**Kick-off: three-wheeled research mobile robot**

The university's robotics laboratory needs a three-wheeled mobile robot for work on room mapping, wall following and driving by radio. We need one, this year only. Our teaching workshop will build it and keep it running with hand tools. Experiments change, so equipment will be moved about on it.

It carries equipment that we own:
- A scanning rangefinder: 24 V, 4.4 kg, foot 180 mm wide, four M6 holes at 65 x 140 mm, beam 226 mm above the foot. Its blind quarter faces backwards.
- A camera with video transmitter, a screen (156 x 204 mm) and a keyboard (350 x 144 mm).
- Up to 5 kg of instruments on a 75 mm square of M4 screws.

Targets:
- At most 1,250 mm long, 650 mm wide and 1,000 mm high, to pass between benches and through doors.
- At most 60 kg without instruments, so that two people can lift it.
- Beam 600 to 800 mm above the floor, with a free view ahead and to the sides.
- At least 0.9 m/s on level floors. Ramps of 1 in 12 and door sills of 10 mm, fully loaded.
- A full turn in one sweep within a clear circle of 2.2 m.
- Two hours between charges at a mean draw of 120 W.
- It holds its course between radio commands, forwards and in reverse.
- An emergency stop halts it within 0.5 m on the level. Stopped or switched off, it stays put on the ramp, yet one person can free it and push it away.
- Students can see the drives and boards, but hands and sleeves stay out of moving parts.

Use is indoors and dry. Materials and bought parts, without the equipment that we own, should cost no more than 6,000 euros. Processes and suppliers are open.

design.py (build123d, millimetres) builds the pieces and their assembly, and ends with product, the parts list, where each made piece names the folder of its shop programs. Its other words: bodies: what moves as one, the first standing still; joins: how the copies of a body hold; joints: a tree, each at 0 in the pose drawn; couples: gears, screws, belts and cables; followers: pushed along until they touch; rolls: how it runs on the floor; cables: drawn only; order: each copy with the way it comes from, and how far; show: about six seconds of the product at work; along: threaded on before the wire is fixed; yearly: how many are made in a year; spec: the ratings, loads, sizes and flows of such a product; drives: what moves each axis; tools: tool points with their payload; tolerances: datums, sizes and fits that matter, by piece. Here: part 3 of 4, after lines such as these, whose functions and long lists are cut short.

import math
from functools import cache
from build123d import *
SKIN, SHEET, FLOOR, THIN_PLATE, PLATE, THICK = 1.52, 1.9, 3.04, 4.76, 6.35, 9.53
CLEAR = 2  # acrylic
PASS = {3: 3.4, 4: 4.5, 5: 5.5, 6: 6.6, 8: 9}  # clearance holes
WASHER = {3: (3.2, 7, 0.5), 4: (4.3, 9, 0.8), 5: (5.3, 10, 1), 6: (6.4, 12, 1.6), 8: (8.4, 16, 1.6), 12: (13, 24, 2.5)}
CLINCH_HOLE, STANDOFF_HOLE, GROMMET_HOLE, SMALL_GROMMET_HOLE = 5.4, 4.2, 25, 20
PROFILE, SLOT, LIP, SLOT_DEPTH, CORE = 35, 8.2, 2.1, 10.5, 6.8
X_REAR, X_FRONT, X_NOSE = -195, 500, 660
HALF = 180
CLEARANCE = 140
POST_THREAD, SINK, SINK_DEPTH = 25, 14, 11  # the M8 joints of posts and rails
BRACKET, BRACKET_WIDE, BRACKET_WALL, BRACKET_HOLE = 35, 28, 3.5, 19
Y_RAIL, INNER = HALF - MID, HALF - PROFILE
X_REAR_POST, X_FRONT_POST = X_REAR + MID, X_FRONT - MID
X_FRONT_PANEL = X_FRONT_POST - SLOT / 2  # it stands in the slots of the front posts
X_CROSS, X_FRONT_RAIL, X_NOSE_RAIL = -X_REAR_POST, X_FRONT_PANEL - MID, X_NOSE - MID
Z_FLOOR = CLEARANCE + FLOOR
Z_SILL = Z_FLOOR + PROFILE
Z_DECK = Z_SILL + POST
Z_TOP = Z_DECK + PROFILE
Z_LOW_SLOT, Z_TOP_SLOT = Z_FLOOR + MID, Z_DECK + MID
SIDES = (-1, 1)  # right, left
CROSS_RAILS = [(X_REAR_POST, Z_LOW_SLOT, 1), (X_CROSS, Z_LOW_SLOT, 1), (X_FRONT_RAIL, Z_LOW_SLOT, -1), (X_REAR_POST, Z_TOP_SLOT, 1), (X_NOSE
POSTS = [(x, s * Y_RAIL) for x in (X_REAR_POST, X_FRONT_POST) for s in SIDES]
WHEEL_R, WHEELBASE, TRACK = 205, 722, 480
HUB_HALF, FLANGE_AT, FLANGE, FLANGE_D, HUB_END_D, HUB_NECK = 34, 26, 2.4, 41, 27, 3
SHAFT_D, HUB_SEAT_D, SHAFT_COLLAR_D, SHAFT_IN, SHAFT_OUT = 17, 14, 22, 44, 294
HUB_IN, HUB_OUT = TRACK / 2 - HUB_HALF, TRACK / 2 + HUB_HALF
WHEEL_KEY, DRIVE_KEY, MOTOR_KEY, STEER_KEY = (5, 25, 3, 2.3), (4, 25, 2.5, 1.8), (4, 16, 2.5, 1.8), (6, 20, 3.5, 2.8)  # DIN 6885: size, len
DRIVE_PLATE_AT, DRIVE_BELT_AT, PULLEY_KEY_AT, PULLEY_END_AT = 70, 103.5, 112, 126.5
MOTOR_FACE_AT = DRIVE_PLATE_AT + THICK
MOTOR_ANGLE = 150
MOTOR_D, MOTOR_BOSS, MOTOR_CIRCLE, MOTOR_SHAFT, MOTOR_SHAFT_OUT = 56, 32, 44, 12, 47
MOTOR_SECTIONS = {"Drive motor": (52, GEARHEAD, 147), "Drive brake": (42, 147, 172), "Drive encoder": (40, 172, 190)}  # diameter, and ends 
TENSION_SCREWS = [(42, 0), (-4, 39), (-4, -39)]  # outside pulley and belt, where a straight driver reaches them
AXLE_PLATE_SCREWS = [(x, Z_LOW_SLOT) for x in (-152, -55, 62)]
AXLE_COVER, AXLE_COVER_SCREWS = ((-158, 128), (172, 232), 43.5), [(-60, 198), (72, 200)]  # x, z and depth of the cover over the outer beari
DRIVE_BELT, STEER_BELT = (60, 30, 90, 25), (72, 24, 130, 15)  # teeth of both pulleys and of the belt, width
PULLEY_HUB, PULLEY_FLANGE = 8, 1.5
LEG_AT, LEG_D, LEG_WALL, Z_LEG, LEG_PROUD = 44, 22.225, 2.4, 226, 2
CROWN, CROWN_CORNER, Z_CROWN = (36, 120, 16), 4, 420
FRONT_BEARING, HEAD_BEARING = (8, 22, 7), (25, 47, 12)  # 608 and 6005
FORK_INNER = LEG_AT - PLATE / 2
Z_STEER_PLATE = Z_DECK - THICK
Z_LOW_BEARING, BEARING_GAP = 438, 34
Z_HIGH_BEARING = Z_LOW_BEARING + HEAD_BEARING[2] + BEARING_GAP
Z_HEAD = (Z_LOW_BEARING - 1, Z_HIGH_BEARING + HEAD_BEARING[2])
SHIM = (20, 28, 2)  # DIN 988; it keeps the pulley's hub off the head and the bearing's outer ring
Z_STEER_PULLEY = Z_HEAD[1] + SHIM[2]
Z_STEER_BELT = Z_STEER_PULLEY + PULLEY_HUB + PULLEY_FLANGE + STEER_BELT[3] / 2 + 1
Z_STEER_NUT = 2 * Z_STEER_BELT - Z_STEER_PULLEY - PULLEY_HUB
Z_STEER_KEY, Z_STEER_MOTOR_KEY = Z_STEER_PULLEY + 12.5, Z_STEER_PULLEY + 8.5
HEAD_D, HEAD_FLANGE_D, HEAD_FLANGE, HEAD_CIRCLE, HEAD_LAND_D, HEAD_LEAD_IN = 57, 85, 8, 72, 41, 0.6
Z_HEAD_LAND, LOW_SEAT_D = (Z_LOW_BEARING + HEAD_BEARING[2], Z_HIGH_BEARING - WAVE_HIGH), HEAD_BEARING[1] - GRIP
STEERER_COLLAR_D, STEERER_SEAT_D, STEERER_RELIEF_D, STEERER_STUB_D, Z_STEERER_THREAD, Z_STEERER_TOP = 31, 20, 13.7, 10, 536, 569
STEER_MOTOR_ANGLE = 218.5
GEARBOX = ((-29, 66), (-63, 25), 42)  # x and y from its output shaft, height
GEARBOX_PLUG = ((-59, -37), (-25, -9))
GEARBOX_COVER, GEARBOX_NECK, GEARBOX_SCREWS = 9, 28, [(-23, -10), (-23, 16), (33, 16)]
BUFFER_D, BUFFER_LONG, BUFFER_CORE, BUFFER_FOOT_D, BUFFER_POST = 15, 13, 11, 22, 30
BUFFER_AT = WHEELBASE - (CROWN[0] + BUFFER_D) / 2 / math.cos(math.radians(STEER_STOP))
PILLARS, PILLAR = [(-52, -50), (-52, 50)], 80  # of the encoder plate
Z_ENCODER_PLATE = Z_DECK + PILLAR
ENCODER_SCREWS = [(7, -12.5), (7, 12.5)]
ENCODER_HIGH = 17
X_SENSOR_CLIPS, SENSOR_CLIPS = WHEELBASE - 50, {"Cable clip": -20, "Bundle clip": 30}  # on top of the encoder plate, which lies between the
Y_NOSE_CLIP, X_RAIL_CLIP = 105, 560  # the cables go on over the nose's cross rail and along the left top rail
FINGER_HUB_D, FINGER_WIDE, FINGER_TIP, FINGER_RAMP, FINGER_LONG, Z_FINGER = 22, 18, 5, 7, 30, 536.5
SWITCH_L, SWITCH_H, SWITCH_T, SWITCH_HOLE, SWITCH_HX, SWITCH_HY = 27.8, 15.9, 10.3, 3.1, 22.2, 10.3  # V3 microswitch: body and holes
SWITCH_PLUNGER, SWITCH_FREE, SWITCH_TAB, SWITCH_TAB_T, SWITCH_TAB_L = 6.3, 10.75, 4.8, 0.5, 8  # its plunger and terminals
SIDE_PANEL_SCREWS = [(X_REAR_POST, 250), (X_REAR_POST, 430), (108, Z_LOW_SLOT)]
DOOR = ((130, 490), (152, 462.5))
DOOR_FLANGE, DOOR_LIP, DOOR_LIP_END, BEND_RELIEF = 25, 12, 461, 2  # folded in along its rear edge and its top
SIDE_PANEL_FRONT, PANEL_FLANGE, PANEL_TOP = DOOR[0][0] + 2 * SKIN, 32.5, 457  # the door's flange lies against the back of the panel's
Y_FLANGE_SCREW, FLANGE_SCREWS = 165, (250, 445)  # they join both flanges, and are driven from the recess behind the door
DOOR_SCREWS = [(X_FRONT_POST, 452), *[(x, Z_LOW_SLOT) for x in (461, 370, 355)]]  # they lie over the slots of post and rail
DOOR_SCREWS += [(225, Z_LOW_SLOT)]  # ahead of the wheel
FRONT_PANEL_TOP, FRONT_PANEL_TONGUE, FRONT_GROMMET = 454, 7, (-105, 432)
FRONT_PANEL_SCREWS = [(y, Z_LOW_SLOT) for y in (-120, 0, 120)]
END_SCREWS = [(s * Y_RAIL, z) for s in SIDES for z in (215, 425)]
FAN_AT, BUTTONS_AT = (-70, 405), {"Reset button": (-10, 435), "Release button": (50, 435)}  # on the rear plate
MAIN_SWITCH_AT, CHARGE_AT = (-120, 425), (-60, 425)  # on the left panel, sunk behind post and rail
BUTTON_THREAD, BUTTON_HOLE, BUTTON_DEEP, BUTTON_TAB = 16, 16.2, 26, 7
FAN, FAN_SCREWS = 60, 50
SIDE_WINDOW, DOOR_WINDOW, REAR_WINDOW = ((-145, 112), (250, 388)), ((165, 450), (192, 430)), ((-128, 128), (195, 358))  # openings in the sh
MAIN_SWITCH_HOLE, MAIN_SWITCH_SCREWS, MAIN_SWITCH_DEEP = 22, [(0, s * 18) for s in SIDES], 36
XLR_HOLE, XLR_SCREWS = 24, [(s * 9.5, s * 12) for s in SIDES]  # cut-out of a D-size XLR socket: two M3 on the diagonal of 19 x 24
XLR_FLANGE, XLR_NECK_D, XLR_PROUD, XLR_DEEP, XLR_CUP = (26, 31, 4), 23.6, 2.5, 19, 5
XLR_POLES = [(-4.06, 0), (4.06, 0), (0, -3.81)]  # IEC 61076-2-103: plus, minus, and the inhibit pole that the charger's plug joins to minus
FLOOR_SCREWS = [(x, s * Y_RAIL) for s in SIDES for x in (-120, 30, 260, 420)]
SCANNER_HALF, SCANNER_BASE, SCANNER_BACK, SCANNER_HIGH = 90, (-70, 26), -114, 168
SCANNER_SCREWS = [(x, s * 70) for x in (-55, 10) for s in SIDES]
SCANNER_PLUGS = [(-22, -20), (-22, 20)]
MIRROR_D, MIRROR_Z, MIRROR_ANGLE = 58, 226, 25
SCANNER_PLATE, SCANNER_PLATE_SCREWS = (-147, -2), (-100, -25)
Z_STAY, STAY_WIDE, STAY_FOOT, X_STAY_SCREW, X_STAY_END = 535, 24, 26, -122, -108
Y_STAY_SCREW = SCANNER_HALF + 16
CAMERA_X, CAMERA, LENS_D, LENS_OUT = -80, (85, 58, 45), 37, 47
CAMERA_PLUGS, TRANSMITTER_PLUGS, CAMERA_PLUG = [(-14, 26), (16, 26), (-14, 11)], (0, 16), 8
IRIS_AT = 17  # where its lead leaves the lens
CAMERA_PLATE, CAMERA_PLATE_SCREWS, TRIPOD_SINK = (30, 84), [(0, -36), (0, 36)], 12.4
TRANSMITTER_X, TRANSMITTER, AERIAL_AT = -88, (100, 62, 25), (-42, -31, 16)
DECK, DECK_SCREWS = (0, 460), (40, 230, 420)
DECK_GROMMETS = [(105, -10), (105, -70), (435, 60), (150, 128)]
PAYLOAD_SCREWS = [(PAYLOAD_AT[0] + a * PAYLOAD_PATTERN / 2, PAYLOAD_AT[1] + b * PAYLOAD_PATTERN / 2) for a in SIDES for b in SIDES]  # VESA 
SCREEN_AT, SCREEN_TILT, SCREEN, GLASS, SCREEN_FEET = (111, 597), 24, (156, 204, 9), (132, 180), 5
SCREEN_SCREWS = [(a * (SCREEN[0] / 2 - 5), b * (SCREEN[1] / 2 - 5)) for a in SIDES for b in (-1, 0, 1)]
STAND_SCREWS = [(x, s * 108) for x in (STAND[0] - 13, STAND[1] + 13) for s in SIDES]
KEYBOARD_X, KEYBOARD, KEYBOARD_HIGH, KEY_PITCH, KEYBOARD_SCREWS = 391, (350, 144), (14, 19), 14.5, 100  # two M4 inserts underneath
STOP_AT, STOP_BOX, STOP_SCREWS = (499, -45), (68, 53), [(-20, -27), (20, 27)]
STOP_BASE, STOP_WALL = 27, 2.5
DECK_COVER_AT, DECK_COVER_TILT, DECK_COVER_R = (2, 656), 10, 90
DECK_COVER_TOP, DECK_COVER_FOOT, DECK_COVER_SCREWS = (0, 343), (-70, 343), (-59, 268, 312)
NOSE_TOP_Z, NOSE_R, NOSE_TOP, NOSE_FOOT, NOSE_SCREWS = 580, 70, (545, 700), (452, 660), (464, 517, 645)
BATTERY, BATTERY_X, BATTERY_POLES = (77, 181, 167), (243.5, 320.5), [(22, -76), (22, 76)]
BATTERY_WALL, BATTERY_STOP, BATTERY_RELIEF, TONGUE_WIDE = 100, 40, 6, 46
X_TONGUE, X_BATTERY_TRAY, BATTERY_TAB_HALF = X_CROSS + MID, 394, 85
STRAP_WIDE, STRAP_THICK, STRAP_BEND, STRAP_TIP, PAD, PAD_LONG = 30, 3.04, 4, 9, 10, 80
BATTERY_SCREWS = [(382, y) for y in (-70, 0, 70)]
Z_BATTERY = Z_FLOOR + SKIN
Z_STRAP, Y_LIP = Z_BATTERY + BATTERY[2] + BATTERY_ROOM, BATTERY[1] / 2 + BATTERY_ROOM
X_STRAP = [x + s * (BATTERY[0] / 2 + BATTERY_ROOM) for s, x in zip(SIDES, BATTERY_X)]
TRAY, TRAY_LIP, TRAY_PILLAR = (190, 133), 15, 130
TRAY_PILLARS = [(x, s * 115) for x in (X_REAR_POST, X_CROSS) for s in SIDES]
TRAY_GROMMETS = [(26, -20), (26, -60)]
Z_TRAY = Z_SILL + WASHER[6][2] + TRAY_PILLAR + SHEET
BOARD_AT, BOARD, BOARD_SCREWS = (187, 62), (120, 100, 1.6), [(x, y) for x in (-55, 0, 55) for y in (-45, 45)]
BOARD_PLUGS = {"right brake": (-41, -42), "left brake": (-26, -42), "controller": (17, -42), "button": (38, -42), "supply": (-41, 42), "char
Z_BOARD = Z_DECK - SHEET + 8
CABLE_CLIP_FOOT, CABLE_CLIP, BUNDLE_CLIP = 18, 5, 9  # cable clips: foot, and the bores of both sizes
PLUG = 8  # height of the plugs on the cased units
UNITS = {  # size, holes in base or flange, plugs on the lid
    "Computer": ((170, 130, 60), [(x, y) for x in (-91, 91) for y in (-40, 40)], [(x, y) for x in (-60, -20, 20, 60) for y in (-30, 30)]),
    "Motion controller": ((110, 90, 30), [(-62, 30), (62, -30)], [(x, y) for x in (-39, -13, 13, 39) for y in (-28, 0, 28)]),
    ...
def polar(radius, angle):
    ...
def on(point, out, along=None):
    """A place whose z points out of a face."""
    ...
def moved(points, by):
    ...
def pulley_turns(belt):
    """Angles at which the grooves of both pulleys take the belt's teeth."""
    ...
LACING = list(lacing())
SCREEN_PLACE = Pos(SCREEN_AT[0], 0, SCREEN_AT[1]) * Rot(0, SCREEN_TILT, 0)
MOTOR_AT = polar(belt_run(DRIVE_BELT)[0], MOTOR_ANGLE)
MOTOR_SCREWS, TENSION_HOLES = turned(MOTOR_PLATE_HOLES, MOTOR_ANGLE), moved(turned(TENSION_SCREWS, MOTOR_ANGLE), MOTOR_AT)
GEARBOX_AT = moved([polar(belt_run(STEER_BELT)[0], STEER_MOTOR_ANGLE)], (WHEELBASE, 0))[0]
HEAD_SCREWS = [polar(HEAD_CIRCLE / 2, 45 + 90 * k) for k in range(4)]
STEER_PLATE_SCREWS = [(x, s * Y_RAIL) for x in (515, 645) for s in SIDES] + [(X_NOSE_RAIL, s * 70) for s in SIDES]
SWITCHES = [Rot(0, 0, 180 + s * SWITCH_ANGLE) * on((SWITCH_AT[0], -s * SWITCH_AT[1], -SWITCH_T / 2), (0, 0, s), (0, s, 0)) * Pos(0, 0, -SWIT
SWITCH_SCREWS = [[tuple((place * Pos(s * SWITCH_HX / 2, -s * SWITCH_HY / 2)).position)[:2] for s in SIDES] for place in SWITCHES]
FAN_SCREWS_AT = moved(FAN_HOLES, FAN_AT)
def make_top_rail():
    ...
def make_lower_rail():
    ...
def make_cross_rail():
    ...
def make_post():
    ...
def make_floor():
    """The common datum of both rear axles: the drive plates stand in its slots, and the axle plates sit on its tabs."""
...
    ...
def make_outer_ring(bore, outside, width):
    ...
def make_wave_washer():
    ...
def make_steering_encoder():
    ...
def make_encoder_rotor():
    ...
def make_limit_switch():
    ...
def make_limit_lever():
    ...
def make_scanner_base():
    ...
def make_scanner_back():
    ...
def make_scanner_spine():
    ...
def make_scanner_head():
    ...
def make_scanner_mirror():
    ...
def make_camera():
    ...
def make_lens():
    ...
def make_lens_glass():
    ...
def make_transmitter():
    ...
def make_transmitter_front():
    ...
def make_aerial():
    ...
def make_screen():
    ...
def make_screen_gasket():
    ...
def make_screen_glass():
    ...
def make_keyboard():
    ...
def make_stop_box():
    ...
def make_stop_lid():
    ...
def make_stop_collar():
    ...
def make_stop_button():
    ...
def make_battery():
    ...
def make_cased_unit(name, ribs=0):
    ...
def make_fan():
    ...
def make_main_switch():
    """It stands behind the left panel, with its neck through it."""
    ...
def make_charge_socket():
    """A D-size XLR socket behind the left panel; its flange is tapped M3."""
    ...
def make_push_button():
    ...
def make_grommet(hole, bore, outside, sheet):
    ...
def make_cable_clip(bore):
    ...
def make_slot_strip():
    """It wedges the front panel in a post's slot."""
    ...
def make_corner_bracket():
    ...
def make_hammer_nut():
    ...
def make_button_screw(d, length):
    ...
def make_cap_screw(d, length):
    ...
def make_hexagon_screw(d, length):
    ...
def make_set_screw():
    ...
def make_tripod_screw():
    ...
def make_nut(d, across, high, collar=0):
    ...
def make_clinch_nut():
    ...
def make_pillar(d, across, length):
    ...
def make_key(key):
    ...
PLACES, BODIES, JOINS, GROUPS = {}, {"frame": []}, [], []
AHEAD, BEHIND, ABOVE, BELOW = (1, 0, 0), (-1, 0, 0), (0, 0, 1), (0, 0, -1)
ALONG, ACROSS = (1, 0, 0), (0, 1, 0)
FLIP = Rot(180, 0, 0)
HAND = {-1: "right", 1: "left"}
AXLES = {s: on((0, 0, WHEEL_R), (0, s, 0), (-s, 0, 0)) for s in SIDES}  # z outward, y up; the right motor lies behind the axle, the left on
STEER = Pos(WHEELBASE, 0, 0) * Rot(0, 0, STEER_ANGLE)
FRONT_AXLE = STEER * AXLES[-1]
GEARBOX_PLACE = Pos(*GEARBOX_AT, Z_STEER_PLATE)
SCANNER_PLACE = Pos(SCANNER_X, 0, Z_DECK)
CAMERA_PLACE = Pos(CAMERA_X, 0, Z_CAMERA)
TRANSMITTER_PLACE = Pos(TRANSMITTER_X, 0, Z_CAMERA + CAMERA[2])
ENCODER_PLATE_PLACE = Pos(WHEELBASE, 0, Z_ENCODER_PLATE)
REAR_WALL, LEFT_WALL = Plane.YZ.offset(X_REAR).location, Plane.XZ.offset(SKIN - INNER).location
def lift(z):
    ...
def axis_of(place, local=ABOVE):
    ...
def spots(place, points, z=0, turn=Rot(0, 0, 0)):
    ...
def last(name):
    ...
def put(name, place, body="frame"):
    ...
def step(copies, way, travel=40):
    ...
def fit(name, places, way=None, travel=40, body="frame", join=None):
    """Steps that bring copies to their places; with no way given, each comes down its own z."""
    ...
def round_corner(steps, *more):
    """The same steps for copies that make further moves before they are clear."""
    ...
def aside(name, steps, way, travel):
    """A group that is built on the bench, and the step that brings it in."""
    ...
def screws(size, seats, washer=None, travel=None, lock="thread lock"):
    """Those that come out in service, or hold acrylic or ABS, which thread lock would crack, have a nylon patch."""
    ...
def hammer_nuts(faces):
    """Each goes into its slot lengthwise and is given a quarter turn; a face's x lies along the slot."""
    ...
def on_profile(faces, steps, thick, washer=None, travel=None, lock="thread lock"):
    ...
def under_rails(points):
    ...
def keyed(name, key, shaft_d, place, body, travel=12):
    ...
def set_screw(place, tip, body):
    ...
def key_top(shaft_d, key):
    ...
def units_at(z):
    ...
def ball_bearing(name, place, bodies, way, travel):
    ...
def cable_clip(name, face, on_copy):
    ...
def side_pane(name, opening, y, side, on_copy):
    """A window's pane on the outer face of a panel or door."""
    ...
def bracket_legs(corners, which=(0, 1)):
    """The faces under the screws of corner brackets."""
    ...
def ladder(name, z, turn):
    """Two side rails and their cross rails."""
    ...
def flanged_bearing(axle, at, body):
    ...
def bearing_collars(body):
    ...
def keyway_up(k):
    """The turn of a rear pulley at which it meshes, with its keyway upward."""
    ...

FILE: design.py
def rear_drive(side):
    axle, out, inward, wheel, motor = AXLES[side], (0, side, 0), (0, -side, 0), f"{HAND[side]} wheel", f"{HAND[side]} motor"
    face, shaft = axle * Pos(*MOTOR_AT, MOTOR_FACE_AT), axle * keyway_up(0)
    rotor, plate = axle * Pos(*MOTOR_AT) * keyway_up(1), face * Rot(0, 0, MOTOR_ANGLE)
    small, large = (place * lift(PULLEY_END_AT) * FLIP for place in (rotor, shaft))
    feet = [on((x, side * DRIVE_PLATE_AT, Z_SILL), (-side, 0, 0), inward) for x in (X_REAR_POST, X_CROSS)]
    bench = fit("Drive plate", axle * lift(DRIVE_PLATE_AT)) + fit("Corner bracket", feet, inward) + screws("M6x10", [leg * lift(BRACKET_WALL) for leg in bracket_legs(feet, [1])], travel=40)
    bench += flanged_bearing(axle, DRIVE_PLATE_AT, wheel) + fit("Motor plate", plate)
    bench += step([put(name, face) for name in ("Drive gearhead", *MOTOR_SECTIONS)] + [put("Drive motor shaft", rotor * lift(MOTOR_FACE_AT), motor)], inward, 65)
    bench += screws("M5x16", spots(face, MOTOR_SCREWS, THIN_PLATE))
    bench += keyed("Drive key", DRIVE_KEY, MOTOR_SHAFT, rotor * lift(PULLEY_KEY_AT), motor) + fit("Motor pulley", small, out, 45, motor)
    bench += set_screw(small * lift(PULLEY_HUB / 2), key_top(MOTOR_SHAFT, DRIVE_KEY), motor)
    spindle = fit("Stub shaft", shaft, body=wheel) + keyed("Wheel key", WHEEL_KEY, SHAFT_D, shaft * lift(PULLEY_KEY_AT), wheel) + fit("Wheel pulley", large, inward, 90, wheel)
    bench += aside(f"{HAND[side]} shaft", spindle + set_screw(large * lift(PULLEY_HUB / 2), key_top(SHAFT_D, WHEEL_KEY), wheel), out, 90)
    bench += [{"put": [put("Drive belt", axle * lift(DRIVE_BELT_AT) * Rot(0, 0, MOTOR_ANGLE))], "in_place": "wound"}]  # endless: laid round the small pulley and slid onto the large one
    bench += screws("M6x16", spots(plate, TENSION_SCREWS, THIN_PLATE), "Washer", 50, "nylon patch")  # tightened with the belt drawn taut
    module = round_corner(aside(f"{HAND[side]} drive", bench, ABOVE, 23), (0, 55 * side, 0), (0, 0, 330))  # the second plate slides in under the first motor
    bench = fit("Axle plate", on((0, side * (HALF + THICK / 2) + THICK / 2, 0), (0, -1, 0), ALONG)) + flanged_bearing(axle, HALF, wheel)
    bench += fit("Felt ring", axle * lift(HALF + THICK), join=(last("Axle plate"), "glue"))
    slot = slot_on_wall(AXLE_PLATE_SCREWS, side * HALF, out)
    steps = on_profile(bracket_legs(feet, [0]), module, BRACKET_WALL, travel=40) + on_profile(slot, aside(f"{HAND[side]} axle plate", bench, out, 150), THICK) + bearing_collars(wheel)
    steps += fit(f"{HAND[side].title()} axle cover", Pos(0, side * (HALF + THICK), 0), out, 60)
    return steps + screws("M4x8", [on((x, side * (HALF + THICK + SKIN), z), out) for x, z in AXLE_COVER_SCREWS], lock="nylon patch")


def post_screws(z, way):
    return screws("M8x40", [on((x, y, z - way[2] * SINK_DEPTH), way) for x, y in POSTS], travel=60)


def floor_and_posts():
    steps = fit("Post", [Pos(x, y, Z_SILL) * Rot(0, -90, 0) for x, y in POSTS], ABOVE) + post_screws(Z_FLOOR, BELOW)
    bench = fit("Floor", lift(CLEARANCE)) + fit("Clinch nut", spots(lift(CLEARANCE), BATTERY_SCREWS, turn=FLIP), travel=10, join=("Floor-1", "press"))
    bench += units_at(Z_FLOOR)
    faces = [on((x, y, Z_FLOOR), BELOW, ALONG) for x, y in FLOOR_SCREWS] + [on((x, 0, Z_FLOOR), BELOW, ACROSS) for x, z, side in CROSS_RAILS[:3]]
    return steps + on_profile(faces, aside("floor", bench, BELOW, 100), FLOOR)


def slot_on_wall(points, y, way):
    return [on((x, y, z), way, ALONG if z in (Z_LOW_SLOT, Z_TOP_SLOT) else ABOVE) for x, z in points]


def inner_panels():
    steps = []
    for s in SIDES:
        name = f"{HAND[s].title()} panel"
        bench = fit(name, Pos(0, s * INNER, 0)) + fit("Clinch nut", [on((SIDE_PANEL_FRONT, s * Y_FLANGE_SCREW, z), AHEAD) for z in FLANGE_SCREWS], travel=10, join=(last(name), "press"))
        bench += side_pane("Side window", SIDE_WINDOW, INNER, s, last(name))
        steps += on_profile(slot_on_wall(SIDE_PANEL_SCREWS, s * INNER, (0, -s, 0)), aside(name.lower(), bench, ABOVE, 330), SKIN, travel=11)
    wall = Plane.YZ.offset(X_FRONT_PANEL).location
    steps += on_profile(spots(wall, FRONT_PANEL_SCREWS), fit("Front panel", wall, ABOVE, 330), SKIN)
    steps += fit("Slot strip", [Pos(X_FRONT_PANEL, s * (INNER + LIP / 2), Z_SILL) for s in SIDES], travel=300)
    steps += cable_clip("Cable clip", on((X_FRONT_PANEL, FRONT_GROMMET[0], 330), BEHIND, ABOVE), "Front panel-1")
    return steps + fit("Small grommet", spots(wall, [FRONT_GROMMET], SKIN), travel=10, join=("Front panel-1", "snap"))


def electronics():
    feet = [on((x, y, Z_SILL), ABOVE, ACROSS) for x, y in TRAY_PILLARS]
    steps = hammer_nuts(feet) + fit("Washer M6", feet, travel=10) + fit("Tray pillar", [foot * lift(WASHER[6][2]) for foot in feet], travel=15)
    bench = fit("Electronics tray", lift(Z_TRAY - SHEET)) + units_at(Z_TRAY) + fit("Grommet", spots(lift(Z_TRAY), TRAY_GROMMETS), travel=10, join=("Electronics tray-1", "snap"))
    for s in SIDES:
        bench += cable_clip("Cable clip", on((165, s * 70, Z_TRAY - SHEET), BELOW, (0, s, 0)), "Electronics tray-1")  # they keep the motors' cables off the belts
    steps += aside("electronics", bench, ABOVE, 170) + screws("M6x10", spots(lift(Z_TRAY), TRAY_PILLARS))
    for name, at, size, points in (("Main switch", MAIN_SWITCH_AT, "M4x8", MAIN_SWITCH_SCREWS), ("Charge socket", CHARGE_AT, "M3x6", XLR_SCREWS)):
        steps += fit(name, LEFT_WALL * Pos(*at)) + screws(size, spots(LEFT_WALL * Pos(*at), points, -SKIN, FLIP))
    return steps


def batteries():
    middle, top = sum(BATTERY_X) / 2, Z_FLOOR + BATTERY_WALL - 2
    walls = [on((middle, s * Y_LIP, top - STRAP_WIDE / 2), (0, -s, 0), ALONG) for s in SIDES]
    stops = [on((x, s * (Y_LIP - BATTERY_STOP + STRAP_WIDE / 2 + 2), top - PAD_LONG / 2), (-end, 0, 0), ABOVE) for end, x in zip(SIDES, X_STRAP) for s in SIDES]
    bench = fit("Battery tray", lift(Z_FLOOR)) + fit("Battery pad", walls + stops, travel=12, join=("Battery tray-1", "glue"))
    steps = on_profile([on((X_TONGUE, 0, Z_LOW_SLOT), AHEAD, ACROSS)], aside("battery tray", bench, ABOVE, 330), SKIN) + screws("M4x8", spots(lift(Z_BATTERY), BATTERY_SCREWS[::2]))
    steps += [s for x in BATTERY_X for s in fit("Battery", Pos(x, 0, Z_BATTERY), travel=330)]
    bench = fit("Battery strap", lift(0)) + fit("Battery pad", on((middle, 0, Z_STRAP), BELOW, ALONG), travel=12, join=("Battery strap-1", "glue"))
    steps += round_corner(aside("strap", bench, AHEAD, STRAP_TIP + 3), (0, 0, 330))
    return steps + screws("M4x10", spots(lift(Z_BATTERY + STRAP_THICK), BATTERY_SCREWS[1:2]), lock="nylon patch")


def fork():
    steps = fit("Fork crown", STEER * lift(Z_CROWN), body="fork")
    weld = ("Fork crown-1", "weld")
    steps += fit("Steerer", STEER, body="fork", join=weld)
    for s in SIDES:
        steps += fit("Fork leg", STEER * Pos(0, s * LEG_AT, Z_LEG), BELOW, body="fork", join=weld)
        steps += fit("Dropout", FRONT_AXLE * lift(-s * LEG_AT - PLATE / 2), BELOW, body="fork", join=(last("Fork leg"), "weld"))
    return steps


def steering():
    axis, rings = Pos(WHEELBASE, 0, 0), ("fork", "frame")
    head = fit("Steering head", axis) + ball_bearing("Head bearing", axis * lift(Z_LOW_BEARING), rings, BELOW, 20)
    JOINS.append([last("Head bearing outer ring"), "Steering head-1", "press"])
    steps = on_profile(under_rails(STEER_PLATE_SCREWS), fit("Steering plate", lift(Z_STEER_PLATE), BELOW), THICK)
    steps += aside("steering head", head, ABOVE, 50) + screws("M5x16", spots(axis, HEAD_SCREWS, Z_DECK + HEAD_FLANGE))
    buffer = Pos(BUFFER_AT, 0, Z_STEER_PLATE - BUFFER_POST)
    steps += fit("Buffer post", buffer, BELOW) + fit("Rubber buffer", buffer, BELOW, join=("Buffer post-1", "press")) + screws("M6x40", [buffer * FLIP], "Washer")
    steps += aside("fork", fork(), BELOW, 150) + fit("Inner spacer", axis * lift(Z_HEAD_LAND[0]), travel=125, body="fork") + fit("Wave washer", axis * lift(Z_HEAD_LAND[1]), travel=90)
    steps += ball_bearing("Head bearing", axis * lift(Z_HIGH_BEARING), rings, ABOVE, 90) + fit("Shim ring", axis * lift(Z_HEAD[1]), travel=75, body="fork")
    steps += round_corner(keyed("Steering key", STEER_KEY, STEERER_SEAT_D, STEER * lift(Z_STEER_KEY), "fork", 5), (0, 0, 70))
    steps += fit("Steering pulley", STEER * lift(Z_STEER_PULLEY), travel=80, body="fork") + fit("Steerer nut, thread lock", STEER * lift(Z_STEER_NUT), travel=50, body="fork")
    steps += fit("Limit finger", STEER * lift(Z_FINGER), body="fork") + set_screw(STEER * lift(Z_FINGER + PLATE / 2), STEERER_STUB_D / 2, "fork")
    rotor = Pos(*GEARBOX_AT) * Rot(0, 0, (STEER_MOTOR_ANGLE + pulley_turns(STEER_BELT)[1]) % (360 / STEER_BELT[1]) + 90)
    unit = [put(name, GEARBOX_PLACE) for name in ("Steering gearbox", "Steering motor", "Steering motor plug")]
    steps += step(unit + [put("Steering motor shaft", rotor * lift(Z_STEER_PLATE), "steering motor")], BELOW, 90) + screws("M5x20", spots(GEARBOX_PLACE, GEARBOX_SCREWS, THICK), "Washer")
    steps += keyed("Motor key", MOTOR_KEY, MOTOR_SHAFT, rotor * lift(Z_STEER_MOTOR_KEY), "steering motor") + fit("Steering motor pulley", rotor * lift(Z_STEER_PULLEY), body="steering motor")
    steps += set_screw(rotor * lift(Z_STEER_PULLEY + PULLEY_HUB / 2), key_top(MOTOR_SHAFT, MOTOR_KEY), "steering motor")
    steps += [{"put": [put("Steering belt", axis * lift(Z_STEER_BELT) * Rot(0, 0, STEER_MOTOR_ANGLE))], "in_place": "wound"}]  # endless: laid round the small pulley and slid down the large one onto its flange
    plate, rotor = ENCODER_PLATE_PLACE, STEER * lift(Z_ENCODER_PLATE + SHEET)
    bench = fit("Encoder plate", plate)
    for s, place, pair in zip(SIDES, SWITCHES, SWITCH_SCREWS):
        bench += step([put("Limit switch", plate * place), put("Limit lever", plate * place, f"{HAND[s]} limit")], BELOW)
        bench += screws("M3x16", spots(plate, pair, SHEET), "Washer") + fit("Nut M3", spots(plate, pair, -SWITCH_T, FLIP), travel=10)
    bench += step([put("Steering encoder", plate * lift(SHEET)), put("Encoder rotor", rotor, "fork")], ABOVE) + screws("M3x6", spots(plate, ENCODER_SCREWS, turn=FLIP))
    steps += fit("Encoder pillar", spots(axis, PILLARS, Z_DECK), travel=15) + aside("steering sensors", bench, ABOVE, 45) + screws("M4x8", spots(plate, PILLARS, SHEET), "Washer")
    for name, y in SENSOR_CLIPS.items():
        steps += cable_clip(name, on((X_SENSOR_CLIPS, y, Z_ENCODER_PLATE + SHEET), ABOVE, ACROSS), "Encoder plate-1")
    steps += cable_clip("Bundle clip", on((X_NOSE_RAIL, Y_NOSE_CLIP, Z_TOP), ABOVE, BEHIND), "Cross rail-5")
    steps += cable_clip("Bundle clip", on((X_RAIL_CLIP, INNER, Z_TOP_SLOT), (0, -1, 0), BEHIND), "Top rail-2")
    return steps + set_screw(rotor * lift(ENCODER_HIGH + 3), STEERER_STUB_D / 2, "fork")


def scanner_and_camera():
    steps = on_profile(under_rails([(x, s * Y_RAIL) for x in SCANNER_PLATE_SCREWS for s in SIDES]), fit("Scanner plate", lift(Z_DECK - PLATE), BELOW), PLATE)
    unit = [put(f"Scanner {name}", SCANNER_PLACE) for name in ("base", "back", "spine", "head")]
    steps += step(unit + [put("Scanner mirror", SCANNER_PLACE * lift(MIRROR_Z) * Rot(0, 0, MIRROR_ANGLE), "mirror")], ABOVE, 60)
    steps += screws("M6x16", spots(SCANNER_PLACE, SCANNER_SCREWS, -PLATE, FLIP))
    lens = CAMERA_PLACE * on((CAMERA[0] / 2, 0, CAMERA[2] / 2), AHEAD, ACROSS)
    bench = step([put("Camera", CAMERA_PLACE), put("Lens", lens), put("Lens glass", lens * lift(LENS_OUT - 5))], ABOVE)
    bench += fit("Camera plate", CAMERA_PLACE * lift(-THIN_PLATE), BELOW) + fit("Tripod screw", CAMERA_PLACE * lift(-THIN_PLATE) * FLIP, travel=15)
    steps += aside("camera", bench, ABOVE, 20) + screws("M4x10", spots(CAMERA_PLACE, CAMERA_PLATE_SCREWS))
    JOINS.append(["Transmitter-1", "Camera-1", "glue"])  # double-sided tape
    return steps + step([put(name, TRANSMITTER_PLACE) for name in ("Transmitter", "Transmitter front", "Aerial")], ABOVE)

def deck():
    under, pressed = lift(Z_DECK - SHEET), ("Deck-1", "press")
    bench = fit("Deck", under) + fit("Clinch nut", spots(under, STAND_SCREWS, turn=FLIP), travel=10, join=pressed)
    bench += fit("Clinch nut", spots(lift(Z_DECK), PAYLOAD_SCREWS), travel=10, join=pressed)
    bench += fit("Board standoff", spots(under, moved(BOARD_SCREWS, BOARD_AT)), BELOW, 15, join=pressed) + fit("Grommet", spots(lift(Z_DECK), DECK_GROMMETS), travel=10, join=("Deck-1", "snap"))
    bench += units_at(Z_DECK) + fit("Stop board", Pos(*BOARD_AT, Z_BOARD)) + screws("M3x6", spots(Pos(*BOARD_AT, Z_BOARD), BOARD_SCREWS, BOARD[2]))
    bench += cable_clip("Cable clip", on((380, 25, Z_DECK), ABOVE, BEHIND), "Deck-1") + cable_clip("Bundle clip", on((330, 20, Z_DECK - SHEET), BELOW, BEHIND), "Deck-1")
    steps = on_profile(under_rails([(x, s * Y_RAIL) for x in DECK_SCREWS for s in SIDES]), aside("deck", bench, BELOW, 60), SHEET)
    bench = fit("Screen stand", lift(0)) + step([put(name, SCREEN_PLACE) for name in ("Screen", "Screen gasket", "Screen glass")], axis_of(SCREEN_PLACE))
    bench += screws("M3x25", spots(SCREEN_PLACE, SCREEN_SCREWS, SCREEN_FEET + SCREEN[2]), lock=None) + fit("Nylon washer M3", spots(SCREEN_PLACE, SCREEN_SCREWS, -CLEAR, FLIP), travel=15)
    bench += fit("Lock nut M3", spots(SCREEN_PLACE, SCREEN_SCREWS, -CLEAR - WASHER[3][2], FLIP), travel=15)
    steps += aside("screen", bench, ABOVE, 60) + screws("M4x8", spots(lift(Z_DECK + CLEAR), STAND_SCREWS), "Nylon washer")
    posts = [(KEYBOARD_X, s * KEYBOARD_SCREWS) for s in SIDES]
    steps += fit("Keyboard spacer", spots(lift(Z_DECK), posts)) + fit("Keyboard", Pos(KEYBOARD_X, 0, Z_TOP) * Rot(0, 0, 90)) + screws("M4x45", spots(under, posts, turn=FLIP), lock="nylon patch")
    return steps


def stop_button():
    box = Pos(*STOP_AT, Z_DECK)
    steps = fit("Stop box", box) + screws("M4x10", spots(box, STOP_SCREWS, STOP_WALL), travel=40, lock="nylon patch")
    return steps + step([put("Stop lid", box), *[put(name, box * lift(STOP_BOX[1])) for name in ("Stop collar", "Stop button")]], ABOVE)


def rear_wall():
    """It comes off to change the computer or a converter."""
    bench = fit("Rear plate", REAR_WALL * lift(-SKIN)) + fit("Fan", REAR_WALL * Pos(*FAN_AT)) + screws("M4x8", spots(REAR_WALL, FAN_SCREWS_AT, -SKIN, FLIP))
    bench += fit("Rear window", REAR_WALL * Pos(0, sum(REAR_WINDOW[1]) / 2, -SKIN) * FLIP, join=("Rear plate-1", "glue"))
    for name, at in BUTTONS_AT.items():
        bench += fit(name, REAR_WALL * Pos(*at, -SKIN) * FLIP) + fit("Button nut", REAR_WALL * Pos(*at))
    steps = on_profile([on((X_REAR, y, z), BEHIND, ABOVE) for y, z in END_SCREWS], aside("rear plate", bench, BEHIND, 50), SKIN, lock="nylon patch")
    for s in SIDES:
        bench = fit("Scanner stay", Pos(X_REAR, s * SCANNER_HALF, Z_STAY) * Rot(90 - 90 * s, 0, 0), ABOVE)
        bench += fit("Clinch nut", REAR_WALL * Pos(s * Y_STAY_SCREW, Z_STAY, SKIN), travel=10, join=(last("Scanner stay"), "press"))
        steps += aside(f"{HAND[s]} stay", bench, (0, s, 0), 100)
        steps += screws("M4x8", [on((X_REAR - SKIN, s * Y_STAY_SCREW, Z_STAY), BEHIND), on((X_STAY_SCREW, s * (SCANNER_HALF + SKIN), Z_STAY), (0, s, 0))], lock="nylon patch")
    return steps


def laced(middle, turn, body):
    """Spokes, rim and tyre on a hub."""
    hub, out = middle * turn, axis_of(middle)
    spokes = [put("Spoke", hub * spoke, body) for hole, spoke, nipple in LACING]
    steps = [{"put": spokes[k::4], "in_place": "threaded"} for k in (2, 3, 0, 1)] + fit("Rim", hub, out, 60, body)
    steps += fit("Nipple", [hub * nipple for hole, spoke, nipple in LACING], travel=25, body=body)
    return steps + [{"put": [put(name, place, body)], "in_place": "opened"} for name, place in (("Rim tape", hub), ("Inner tube", hub), ("Tyre", middle))]  # stretched over the rim


def rear_wheel(side):
    axle, body = AXLES[side], f"{HAND[side]} wheel"
    middle, end = axle * lift(TRACK / 2), axle * lift(HUB_OUT)
    steps = fit("Hub sleeve", axle * lift(HUB_IN) * FLIP, (0, side, 0), 125, body) + keyed("Wheel key", WHEEL_KEY, HUB_SEAT_D, middle * keyway_up(0), body)
    steps += aside(body, fit("Rear hub", middle * keyway_up(0), body=body) + laced(middle, keyway_up(0), body), (0, side, 0), 110)
    return steps + fit("Washer M12", end, body=body) + fit("Lock nut M12", end * lift(WASHER[12][2]), body=body)


def front_wheel():
    ends = (FRONT_AXLE, FRONT_AXLE * FLIP)
    bench = fit("Front hub", FRONT_AXLE, body="front wheel") + fit("Front axle", FRONT_AXLE, travel=100, body="fork")
    for end in ends:
        bench += ball_bearing("Wheel bearing", end * lift(HUB_HALF - FRONT_BEARING[2]), ("fork", "front wheel"), axis_of(end), 45)
        JOINS.append([last("Wheel bearing outer ring"), "Front hub-1", "press"])
    bench += laced(FRONT_AXLE, Rot(0, 0, 0), "front wheel") + fit("Axle spacer", [end * lift(HUB_HALF) for end in ends], body="fork")
    seats = [end * lift(FORK_INNER + PLATE) for end in ends]
    steps = aside("front wheel", bench, BELOW, 230) + fit("Washer M8", seats, body="fork")
    return steps + fit("Lock nut M8", [seat * lift(WASHER[8][2]) for seat in seats], body="fork")


def doors_and_covers():
    steps = []
    for s in SIDES:
        name = f"{HAND[s].title()} door"
        bench = fit(name, Pos(0, s * (HALF + SKIN), 0))
        bench += side_pane("Door window", DOOR_WINDOW, HALF + SKIN, s, last(name))
        hung = aside(name.lower(), bench, (0, s, 0), DOOR_FLANGE + 5)
        steps += on_profile(slot_on_wall(DOOR_SCREWS, s * HALF, (0, s, 0)), hung, SKIN, lock="nylon patch")
        steps += screws("M4x8", [on((DOOR[0][0], s * Y_FLANGE_SCREW, z), BEHIND) for z in FLANGE_SCREWS], lock="nylon patch")
    for name, place, xs in (("Deck cover", Pos(DECK_COVER_AT[0], 0, DECK_COVER_AT[1]) * Rot(0, DECK_COVER_TILT, 0), DECK_COVER_SCREWS), ("Nose cover", lift(NOSE_TOP_Z), NOSE_SCREWS)):
        faces = [face for s in SIDES for face in slot_on_wall([(x, Z_TOP_SLOT) for x in xs], s * HALF, (0, s, 0))]
        steps += on_profile(faces, round_corner(fit(name, place, ABOVE, 65), (120, 0, 0), (0, 0, 150)), CLEAR, "Nylon washer")
    return steps


ORDER = ladder("Lower rail", Z_LOW_SLOT, FLIP) + floor_and_posts() + rear_drive(-1) + rear_drive(1) + inner_panels() + electronics() + batteries()
ORDER += aside("top", ladder("Top rail", Z_TOP_SLOT, Rot(0, 0, 0)) + deck() + scanner_and_camera() + steering() + stop_button(), ABOVE, 300) + post_screws(Z_TOP, ABOVE)
ORDER += rear_wall() + doors_and_covers() + rear_wheel(-1) + rear_wheel(1) + front_wheel()


# Cables: the leads of batteries, fuse, main switch and charge socket are single wires; the others have two cores or more, drawn to one terminal

RED, BLACK, GREY, PALE = "#b02018 rubber", "black rubber", "grey rubber", "#cdb79a rubber"
SOCKETS = {  # where the leads leave each piece, in its own frame
    **{name: [Pos(x, y, size[2] + PLUG) for x, y in plugs] for name, (size, holes_in_base, plugs) in UNITS.items()},
    "Battery": [Pos(x, y, BATTERY[2] + PLUG) for x, y in BATTERY_POLES],
    "Stop board": {name: Pos(x, y, BOARD[2] + 0.5) for name, (x, y) in BOARD_PLUGS.items()},
    **{name: [on((7, d / 2 + 2, 9 - end), AHEAD)] for name, (d, start, end) in MOTOR_SECTIONS.items()},
    "Steering motor plug": [on((GEARBOX[0][0] - 9, GEARBOX_PLUG[0][1], sum(GEARBOX_PLUG[1]) / 2), ACROSS)],
    "Steering encoder": [on((-25, 0, ENCODER_HIGH / 2), BEHIND)],
    "Limit switch": [on((-9, -SWITCH_H / 2 - SWITCH_TAB_L, SWITCH_T / 2), (0, -1, 0))],
    "Scanner base": [Pos(x, y, -14) * FLIP for x, y in SCANNER_PLUGS],
    "Camera": [on((-CAMERA[0] / 2 - CAMERA_PLUG, y, z), BEHIND) for y, z in CAMERA_PLUGS],
    "Lens": [on((*polar(LENS_D / 2, 225), IRIS_AT), (*polar(1, 225), 0))],
    "Transmitter": [on((-TRANSMITTER[0] / 2 - CAMERA_PLUG, y, TRANSMITTER[2] / 2), BEHIND) for y in TRANSMITTER_PLUGS],
    "Screen": [Pos(0, y, SCREEN_FEET - 14) * FLIP for y in (-6, 6)],
    "Keyboard": [on((40, KEYBOARD[1] / 2, 9), ACROSS)],
    "Stop box": [on((0, STOP_BOX[0] / 2 + 12, STOP_BASE / 2), ACROSS)],
    "Main switch": [Pos(0, y, MAIN_SWITCH_DEEP) for y in (-8, 8)],
    "Charge socket": [Pos(x, y, XLR_DEEP + XLR_CUP) for x, y in XLR_POLES],
    **{name: [Pos(x, 0, -BUTTON_DEEP - BUTTON_TAB) * FLIP for x in (-4, 4)] for name in BUTTONS_AT},
    "Fan": [Pos(0, -FAN / 2 + 0.7, 15)],
}


def lead(copy, socket, straight):
    """A socket, and the corner that its cable runs straight to."""
    name, number = copy.rsplit("-", 1)
    place = PLACES[name][int(number) - 1] * SOCKETS[name][socket]
    return [place.position, (place * lift(straight)).position]


def cable(d, finish, start, end, *corners, bend=3.6):
    """A cable between two leads, bent round each corner at so many diameters."""
    path = [*start, *map(Vector, corners), *end[::-1]]
    ways = [(b - a).normalized() for a, b in zip(path, path[1:])]
    through = [(path[0], ways[0])]
    for corner, a, b in zip(path[1:], ways, ways[1:]):
        half = math.radians(a.get_angle(b) / 2)
        reach, bulge = bend * d * math.tan(half), bend * d * (1 / math.cos(half) - 1)
        through += [(corner - a * reach, a), (corner + (b - a).normalized() * bulge, (a + b).normalized()), (corner + b * reach, b)]
    return {"d": d, "finish": finish, "through": [["frame", tuple(point), tuple(way)] for point, way in [*through, (path[-1], ways[-1])]]}


CABLES = [
    cable(4, BLACK, lead("Camera-1", 0, 42), lead("Converter-2", 0, 101), (-194, -45, 765), (-192, -45, 650), (-153, -45, 530), (-153, -45, 448), (-117, -45, 448)),  # 12 V to the camera
    cable(4, PALE, lead("Transmitter-1", 0, 20), lead("Converter-2", 2, 71), (-200, 0, 810), (-195, 0, 760), (-140, 20, 715), (-153, 20, 650), (-153, 20, 417)),  # 12 V to the transmitter
    cable(3, BLACK, lead("Camera-1", 1, 28), lead("Transmitter-1", 1, 13)),  # video
    cable(2, BLACK, lead("Lens-1", 0, 15), lead("Camera-1", 2, 24), (-44, -45, 796), (-115, -45, 772), (-150, -40, 762)),  # iris
    cable(5, RED, lead("Battery-1", 1, 46), lead("Fuse holder-1", 0, 20)),  # battery plus to the fuse
    cable(5, BLACK, lead("Battery-1", 0, 20), lead("Battery-2", 1, 20)),  # the batteries in series
    cable(5, BLACK, lead("Battery-2", 0, 36), lead("Terminal block-1", 0, 38), (205, -76, 356), (200, 20, 380)),  # battery minus
    cable(5, RED, lead("Fuse holder-1", 1, 84), lead("Main switch-1", 0, 37), (-46, 46, 383)),  # fuse to main switch
    cable(5, RED, lead("Main switch-1", 1, 35), lead("Terminal block-1", 7, 80), (0, 70, 440)),  # main switch to the 24 V rail
    cable(4, RED, lead("Charge socket-1", 0, 86), lead("Fuse holder-1", 2, 64)),  # charge plus
    cable(4, BLACK, lead("Charge socket-1", 1, 20), lead("Terminal block-1", 6, 89)),  # charge minus
    cable(4, GREY, lead("Charge socket-1", 2, 31), lead("Stop board-1", "charge", 35), (15, 100, 456), (149, 115, 429), (150, 134, 532)),  # charge inhibit
    cable(6, GREY, lead("Terminal block-1", 3, 52), lead("Contactor-1", 0, 24)),  # 24 V to the contactor
    cable(6, GREY, lead("Contactor-1", 2, 30), lead("Amplifier-2", 2, 166), (200, 103, 400)),  # drive rail to the left amplifier
    cable(6, GREY, lead("Amplifier-2", 3, 24), lead("Amplifier-3", 3, 24)),  # drive rail to the steering amplifier
    cable(6, GREY, lead("Amplifier-3", 0, 24), lead("Amplifier-1", 3, 24)),  # drive rail to the right amplifier
    cable(5, BLACK, lead("Amplifier-1", 0, 76), lead("Drive motor-1", 0, 29), (165, -85, 304), (165, 21, 304), (-58, 25, 300)),  # right motor
    cable(5, BLACK, lead("Amplifier-2", 0, 76), lead("Drive motor-2", 0, 21), (165, 85, 304), (165, 50, 304), (69, 49, 290)),  # left motor
    cable(5, BLACK, lead("Amplifier-3", 2, 31), lead("Steering motor plug-1", 0, 46), (473, -105, 260), (473, -105, 369), (452, -105, 432), (501, -105, 432)),  # steering motor
    cable(4, GREY, lead("Drive encoder-1", 0, 10), lead("Motion controller-1", 2, 16), (24, -14, 286), (24, -16, 366)),  # right encoder
    cable(4, GREY, lead("Drive encoder-2", 0, 16), lead("Motion controller-1", 0, 17), (28, -64, 283), (28, -64, 367)),  # left encoder
    cable(4, GREY, lead("Gyro-1", 0, 93), lead("Motion controller-1", 1, 17), (25, -55, 281), (25, -55, 367)),  # gyro
    cable(4, BLACK, lead("Drive brake-1", 0, 9), lead("Stop board-1", "right brake", 28), (22, -24, 288), (22, -24, 330), (105, -5, 331), (105, -5, 499)),  # right brake
    cable(4, BLACK, lead("Drive brake-2", 0, 18), lead("Stop board-1", "left brake", 29), (22, -64, 275), (22, -64, 357), (48, -9, 437), (100, -8, 438), (100, -8, 504)),  # left brake
    cable(4, BLACK, lead("Contactor-1", 1, 43), lead("Stop board-1", "contactor", 40), (159, 118, 401), (154, 132, 509)),  # contactor coil
    cable(4, GREY, lead("Reset button-1", 0, 40), lead("Stop board-1", "reset", 39), (56, 29, 457), (104, 98, 445), (143, 132, 447), (151, 135, 519)),  # both buttons
    cable(3, GREY, lead("Reset button-1", 1, 24), lead("Release button-1", 0, 24)),  # on to the release button
    cable(4, RED, lead("Terminal block-1", 4, 20), lead("Stop board-1", "supply", 27), (145, 127, 456), (136, 138, 511)),  # 24 V to the stop board
    cable(4, GREY, lead("Motion controller-1", 5, 57), lead("Stop board-1", "controller", 37), (103, -14, 409), (107, -16, 494), (201, -13, 495)),  # watchdog pulses and stop sense
    cable(4, GREY, lead("Stop box-1", 0, 24), lead("Stop board-1", "button", 28), (481, 25, 470), (320, 25, 470), (320, 29, 501)),  # stop button
    cable(4, GREY, lead("Motion controller-1", 9, 17), lead("Amplifier-1", 1, 138), (166, -118, 367)),  # right command
    cable(4, GREY, lead("Motion controller-1", 10, 17), lead("Amplifier-3", 1, 82), (419, -65, 363)),  # steering command
    cable(4, GREY, lead("Motion controller-1", 11, 21), lead("Amplifier-2", 1, 144)),  # left command
    cable(4, BLACK, lead("Steering encoder-1", 0, 27), lead("Motion controller-1", 7, 22), (670, 64, 556), (670, 103, 507.5), (612, 103, 507.5), (578, 135, 482), (519, 135, 482), (432, 56, 481), (432, 56, 447), (432, 20, 447), (414, 20, 453), (272, 20, 453), (235, 10, 400), (206, -59, 380)),  # steering encoder
    cable(3, RED, lead("Limit switch-1", 0, 14), lead("Motion controller-1", 6, 31), (682, 84, 520), (676, 107, 505.5), (614, 107, 505.5), (580, 139, 480.5), (517, 139, 480), (435, 65, 479), (435, 65, 451), (343, 64, 452), (343, 22, 457), (250, 22, 457), (249, 21, 384)),  # right limit
    cable(3, PALE, lead("Limit switch-2", 0, 24), lead("Motion controller-1", 8, 106), (672, -72, 568), (672, -35, 551.5), (674, 68, 552.5), (674, 107, 509.5), (614, 107, 509.5), (580, 139, 484.5), (511, 139, 484), (438, 56, 486), (438, 56, 448), (438, 18, 457), (184, 18, 457)),  # left limit
    cable(4, RED, lead("Terminal block-1", 2, 20), lead("Converter-1", 5, 16), (60, 40, 358)),  # 24 V to the 5 V converter
    cable(4, RED, lead("Terminal block-1", 5, 20), lead("Converter-2", 5, 17), (90, 126, 362), (-10, 126, 362)),  # 24 V to the 12 V converter
    cable(4, RED, lead("Terminal block-1", 1, 45), lead("Scanner base-1", 1, 60), (60, 30, 388)),  # 24 V to the scanner
    cable(4, RED, lead("Converter-1", 0, 51), lead("Computer-1", 1, 17)),  # 5 V to the computer
    cable(4, RED, lead("Converter-1", 4, 23), lead("Motion controller-1", 4, 17), (6, 31, 368)),  # 5 V to the controller
    cable(4, RED, lead("Converter-2", 1, 29), lead("Fan-1", 0, 19), (-158, 112, 374)),  # 12 V to the fan
    cable(4, RED, lead("Converter-2", 3, 10), lead("Screen-1", 1, 6), (-13, 44, 424), (105, -65, 427), (105, -65, 530), (105, 6, 531)),  # 12 V to the screen
    cable(4, RED, lead("Converter-2", 4, 18), lead("Radio modem-1", 1, 17), (-29, 88, 363), (100, -68, 367), (100, -68, 516)),  # 12 V to the radio
    cable(4, GREY, lead("Computer-1", 6, 17), lead("Motion controller-1", 3, 28), (92, -90, 396)),  # controller link
    cable(4, GREY, lead("Computer-1", 3, 45), lead("Scanner base-1", 0, 26)),  # scanner data
    cable(4, GREY, lead("Computer-1", 4, 32), lead("Screen-1", 0, 10), (-64, -77, 429), (102, -74, 432), (102, -74, 519)),  # screen signal
    cable(4, GREY, lead("Computer-1", 5, 38), lead("Radio modem-1", 0, 26), (108, -31, 420), (108, -74, 420), (108, -74, 529), (77, -74, 529)),  # radio data
    cable(4, PALE, lead("Computer-1", 7, 19), lead("Keyboard-1", 0, 90), (110, -30, 401), (110, -30, 441), (110, -68, 441), (110, -68, 506)),  # keyboard
]


def copies(name, piece):
    return [place * piece for place in PLACES[name]]


if __name__ == "__main__":
    assembly = Compound(children=[
        *copies("Lower rail", make_lower_rail()),  # Lower rail
        *copies("Cross rail", make_cross_rail()),  # Cross rail
        *copies("Drive plate", make_drive_plate()),  # Drive plate
        *copies("Motor plate", make_motor_plate()),  # Motor plate
        *copies("Stub shaft", make_stub_shaft()),  # Stub shaft
        *copies("Axle plate", make_axle_plate()),  # Axle plate
        *copies("Felt ring", make_felt_ring()),  # Felt ring
        *copies("Right axle cover", make_right_axle_cover()),  # Right axle cover
        *copies("Left axle cover", make_left_axle_cover()),  # Left axle cover
        *copies("Post", make_post()),  # Post
        *copies("Floor", make_floor()),  # Floor
        *copies("Battery tray", make_battery_tray()),  # Battery tray
        *copies("Right panel", make_right_panel()),  # Right panel
        *copies("Left panel", make_left_panel()),  # Left panel
        *copies("Front panel", make_front_panel()),  # Front panel
        *copies("Battery pad", make_battery_pad()),  # Battery pad
        *copies("Battery strap", make_battery_strap()),  # Battery strap
        *copies("Electronics tray", make_electronics_tray()),  # Electronics tray
        *copies("Top rail", make_top_rail()),  # Top rail
        *copies("Deck", make_deck()),  # Deck
        *copies("Stop board", make_stop_board()),  # Stop board
        *copies("Screen stand", make_screen_stand()),  # Screen stand
        *copies("Scanner plate", make_scanner_plate()),  # Scanner plate
        *copies("Camera plate", make_camera_plate()),  # Camera plate
        *copies("Steering head", make_steering_head()),  # Steering head
        *copies("Inner spacer", make_inner_spacer()),  # Inner spacer
        *copies("Steering plate", make_steering_plate()),  # Steering plate
        *copies("Buffer post", make_buffer_post()),  # Buffer post
        *copies("Fork crown", make_fork_crown()),  # Fork crown
        *copies("Steerer", make_steerer()),  # Steerer
        *copies("Fork leg", make_fork_leg()),  # Fork leg
        *copies("Dropout", make_dropout()),  # Dropout
        *copies("Limit finger", make_limit_finger()),  # Limit finger
        *copies("Encoder plate", make_encoder_plate()),  # Encoder plate
        *copies("Rear plate", make_rear_plate()),  # Rear plate
        *copies("Scanner stay", make_scanner_stay()),  # Scanner stay
        *copies("Right door", make_right_door()),  # Right door
        *copies("Left door", make_left_door()),  # Left door
        *copies("Side window", make_side_window()),  # Side window
        *copies("Door window", make_door_window()),  # Door window
        *copies("Rear window", make_rear_window()),  # Rear window
        *copies("Deck cover", make_deck_cover()),  # Deck cover
        *copies("Nose cover", make_nose_cover()),  # Nose cover
        *copies("Hub sleeve", make_hub_sleeve()),  # Hub sleeve
        *copies("Rear hub", make_rear_hub()),  # Rear hub
        *copies("Front hub", make_front_hub()),  # Front hub
        *copies("Front axle", make_front_axle()),  # Front axle
        *copies("Axle spacer", make_axle_spacer()),  # Axle spacer
        *copies("Bearing housing", make_bearing_housing()),  # Bearing housing
        *copies("Bearing insert", make_bearing_insert()),  # Bearing insert
        *copies("Drive gearhead", make_drive_gearhead()),  # Drive gearhead
        *copies("Drive motor", make_drive_motor()),  # Drive motor
        *copies("Drive brake", make_drive_brake()),  # Drive brake
        *copies("Drive encoder", make_drive_encoder()),  # Drive encoder
        *copies("Drive motor shaft", make_drive_motor_shaft()),  # Drive motor shaft
        *copies("Motor pulley", make_motor_pulley()),  # Motor pulley
        *copies("Wheel pulley", make_wheel_pulley()),  # Wheel pulley
        *copies("Drive belt", make_drive_belt()),  # Drive belt
        *copies("Gyro", make_cased_unit("Gyro")),  # Gyro
        *copies("Amplifier", make_cased_unit("Amplifier", 12)),  # Amplifier
        *copies("Slot strip", make_slot_strip()),  # Slot strip
        *copies("Battery", make_battery()),  # Battery
        *copies("Computer", make_cased_unit("Computer", 14)),  # Computer
        *copies("Motion controller", make_cased_unit("Motion controller")),  # Motion controller
        *copies("Converter", make_cased_unit("Converter", 9)),  # Converter
        *copies("Terminal block", make_cased_unit("Terminal block")),  # Terminal block
        *copies("Contactor", make_cased_unit("Contactor")),  # Contactor
        *copies("Fuse holder", make_cased_unit("Fuse holder")),  # Fuse holder
        *copies("Radio modem", make_cased_unit("Radio modem")),  # Radio modem
        *copies("Screen", make_screen()),  # Screen
        *copies("Screen gasket", make_screen_gasket()),  # Screen gasket
        *copies("Screen glass", make_screen_glass()),  # Screen glass
        *copies("Keyboard", make_keyboard()),  # Keyboard
        *copies("Scanner base", make_scanner_base()),  # Scanner base
        *copies("Scanner back", make_scanner_back()),  # Scanner back
        *copies("Scanner spine", make_scanner_spine()),  # Scanner spine
        *copies("Scanner head", make_scanner_head()),  # Scanner head
        *copies("Scanner mirror", make_scanner_mirror()),  # Scanner mirror
        *copies("Camera", make_camera()),  # Camera
        *copies("Lens", make_lens()),  # Lens
        *copies("Lens glass", make_lens_glass()),  # Lens glass
        *copies("Transmitter", make_transmitter()),  # Transmitter
        *copies("Transmitter front", make_transmitter_front()),  # Transmitter front
        *copies("Aerial", make_aerial()),  # Aerial
        *copies("Head bearing inner ring", make_inner_ring(*HEAD_BEARING)),  # Head bearing inner ring
        *copies("Head bearing outer ring", make_outer_ring(*HEAD_BEARING)),  # Head bearing outer ring
        *copies("Rubber buffer", ring(BUFFER_CORE - 0.3, BUFFER_D, BUFFER_LONG)),  # Rubber buffer
        *copies("Steering pulley", make_steering_pulley()),  # Steering pulley
        *copies("Steering gearbox", make_steering_gearbox()),  # Steering gearbox
        *copies("Steering motor", make_steering_motor()),  # Steering motor
        *copies("Steering motor plug", make_steering_motor_plug()),  # Steering motor plug
        *copies("Steering motor shaft", make_steering_motor_shaft()),  # Steering motor shaft
        *copies("Steering motor pulley", make_steering_motor_pulley()),  # Steering motor pulley
        *copies("Steering belt", make_steering_belt()),  # Steering belt
        *copies("Limit switch", make_limit_switch()),  # Limit switch
        *copies("Limit lever", make_limit_lever()),  # Limit lever
        *copies("Steering encoder", make_steering_encoder()),  # Steering encoder
        *copies("Encoder rotor", make_encoder_rotor()),  # Encoder rotor
        *copies("Stop box", make_stop_box()),  # Stop box
        *copies("Stop lid", make_stop_lid()),  # Stop lid
        *copies("Stop collar", make_stop_collar()),  # Stop collar
        *copies("Stop button", make_stop_button()),  # Stop button
        *copies("Fan", make_fan()),  # Fan
        *copies("Main switch", make_main_switch()),  # Main switch
        *copies("Charge socket", make_charge_socket()),  # Charge socket
        *copies("Reset button", make_push_button()),  # Reset button
        *copies("Release button", make_push_button()),  # Release button
        *copies("Button nut", make_nut(BUTTON_THREAD, 18, 3)),  # Button nut
        *copies("Spoke", make_spoke()),  # Spoke
        *copies("Rim", make_rim()),  # Rim
        *copies("Nipple", make_nipple()),  # Nipple
        *copies("Rim tape", make_rim_tape()),  # Rim tape
        *copies("Inner tube", make_inner_tube()),  # Inner tube
        *copies("Tyre", make_tyre()),  # Tyre
        *copies("Wheel bearing inner ring", make_inner_ring(*FRONT_BEARING)),  # Wheel bearing inner ring
        *copies("Wheel bearing outer ring", make_outer_ring(*FRONT_BEARING)),  # Wheel bearing outer ring
        *copies("Corner bracket", make_corner_bracket()),  # Corner bracket
        *copies("Hammer nut", make_hammer_nut()),  # Hammer nut
        *copies("Screw M6x10, thread lock", make_button_screw(6, 10)),  # Screw M6x10, thread lock
        *copies("Screw M6x16, thread lock", make_button_screw(6, 16)),  # Screw M6x16, thread lock
        *copies("Washer M5", ring(*WASHER[5])),  # Washer M5
        *copies("Screw M5x20, thread lock", make_hexagon_screw(5, 20)),  # Screw M5x20, thread lock
        *copies("Screw M6x16, nylon patch", make_button_screw(6, 16)),  # Screw M6x16, nylon patch
        *copies("Drive key", make_key(DRIVE_KEY)),  # Drive key
        *copies("Motor key", make_key(MOTOR_KEY)),  # Motor key
        *copies("Set screw, thread lock", make_set_screw()),  # Set screw, thread lock
        *copies("Wheel key", make_key(WHEEL_KEY)),  # Wheel key
        *copies("Screw M8x40, thread lock", make_cap_screw(8, 40)),  # Screw M8x40, thread lock
        *copies("Clinch nut", make_clinch_nut()),  # Clinch nut
        *copies("Screw M4x8, thread lock", make_button_screw(4, 8)),  # Screw M4x8, thread lock
        *copies("Cable clip", make_cable_clip(CABLE_CLIP)),  # Cable clip
        *copies("Small grommet", make_grommet(SMALL_GROMMET_HOLE, 15, 25, SKIN)),  # Small grommet
        *copies("Screw M4x10, thread lock", make_button_screw(4, 10)),  # Screw M4x10, thread lock
        *copies("Washer M6", ring(*WASHER[6])),  # Washer M6
        *copies("Tray pillar", make_pillar(6, 10, TRAY_PILLAR)),  # Tray pillar
        *copies("Grommet", make_grommet(GROMMET_HOLE, 19, 29, SHEET)),  # Grommet
        *copies("Board standoff", ring(3, STANDOFF_HOLE, 8)),  # Board standoff
        *copies("Screw M3x6, thread lock", make_button_screw(3, 6)),  # Screw M3x6, thread lock
        *copies("Bundle clip", make_cable_clip(BUNDLE_CLIP)),  # Bundle clip
        *copies("Screw M3x25", make_button_screw(3, 25)),  # Screw M3x25
        *copies("Nylon washer M3", ring(*WASHER[3])),  # Nylon washer M3
        *copies("Lock nut M3", make_nut(3, 5.5, 2.4, 1.6)),  # Lock nut M3
        *copies("Nylon washer M4", ring(*WASHER[4])),  # Nylon washer M4
        *copies("Screw M4x8, nylon patch", make_button_screw(4, 8)),  # Screw M4x8, nylon patch
        *copies("Keyboard spacer", ring(PASS[4], 8, PROFILE)),  # Keyboard spacer
        *copies("Screw M4x45, nylon patch", make_cap_screw(4, 45)),  # Screw M4x45, nylon patch
        *copies("Tripod screw", make_tripod_screw()),  # Tripod screw
        *copies("Wave washer", make_wave_washer()),  # Wave washer
        *copies("Shim ring", ring(*SHIM)),  # Shim ring
        *copies("Screw M5x16, thread lock", make_button_screw(5, 16)),  # Screw M5x16, thread lock
        *copies("Screw M6x40, thread lock", make_button_screw(6, 40)),  # Screw M6x40, thread lock
        *copies("Steering key", make_key(STEER_KEY)),  # Steering key
        *copies("Steerer nut, thread lock", make_nut(16, 24, 8)),  # Steerer nut, thread lock
        *copies("Washer M3", ring(*WASHER[3])),  # Washer M3
        *copies("Screw M3x16, thread lock", make_button_screw(3, 16)),  # Screw M3x16, thread lock
        *copies("Nut M3", make_nut(3, 5.5, 2.4)),  # Nut M3
        *copies("Encoder pillar", make_pillar(4, 7, PILLAR)),  # Encoder pillar
        *copies("Washer M4", ring(*WASHER[4])),  # Washer M4
        *copies("Screw M4x10, nylon patch", make_button_screw(4, 10)),  # Screw M4x10, nylon patch
        *copies("Nylon washer M6", ring(*WASHER[6])),  # Nylon washer M6
        *copies("Screw M6x10, nylon patch", make_button_screw(6, 10)),  # Screw M6x10, nylon patch
        *copies("Washer M12", ring(*WASHER[12])),  # Washer M12
        *copies("Lock nut M12", make_nut(12, 18, 10.8, 3.6)),  # Lock nut M12
        *copies("Washer M8", ring(*WASHER[8])),  # Washer M8
        *copies("Lock nut M8", make_nut(8, 13, 6.8, 2.4)),  # Lock nut M8
    ])


def made(material, finish, *names):
    return {name: {"folder": name.lower().replace(" ", "_"), "material": material, "finish": finish} for name in names}


def bought(name, material, finish, grams, threads=(), **more):
    return {"bought": name, "material": material, "finish": finish, "grams": grams, **({"threads": list(threads)} if threads else {}), **more}
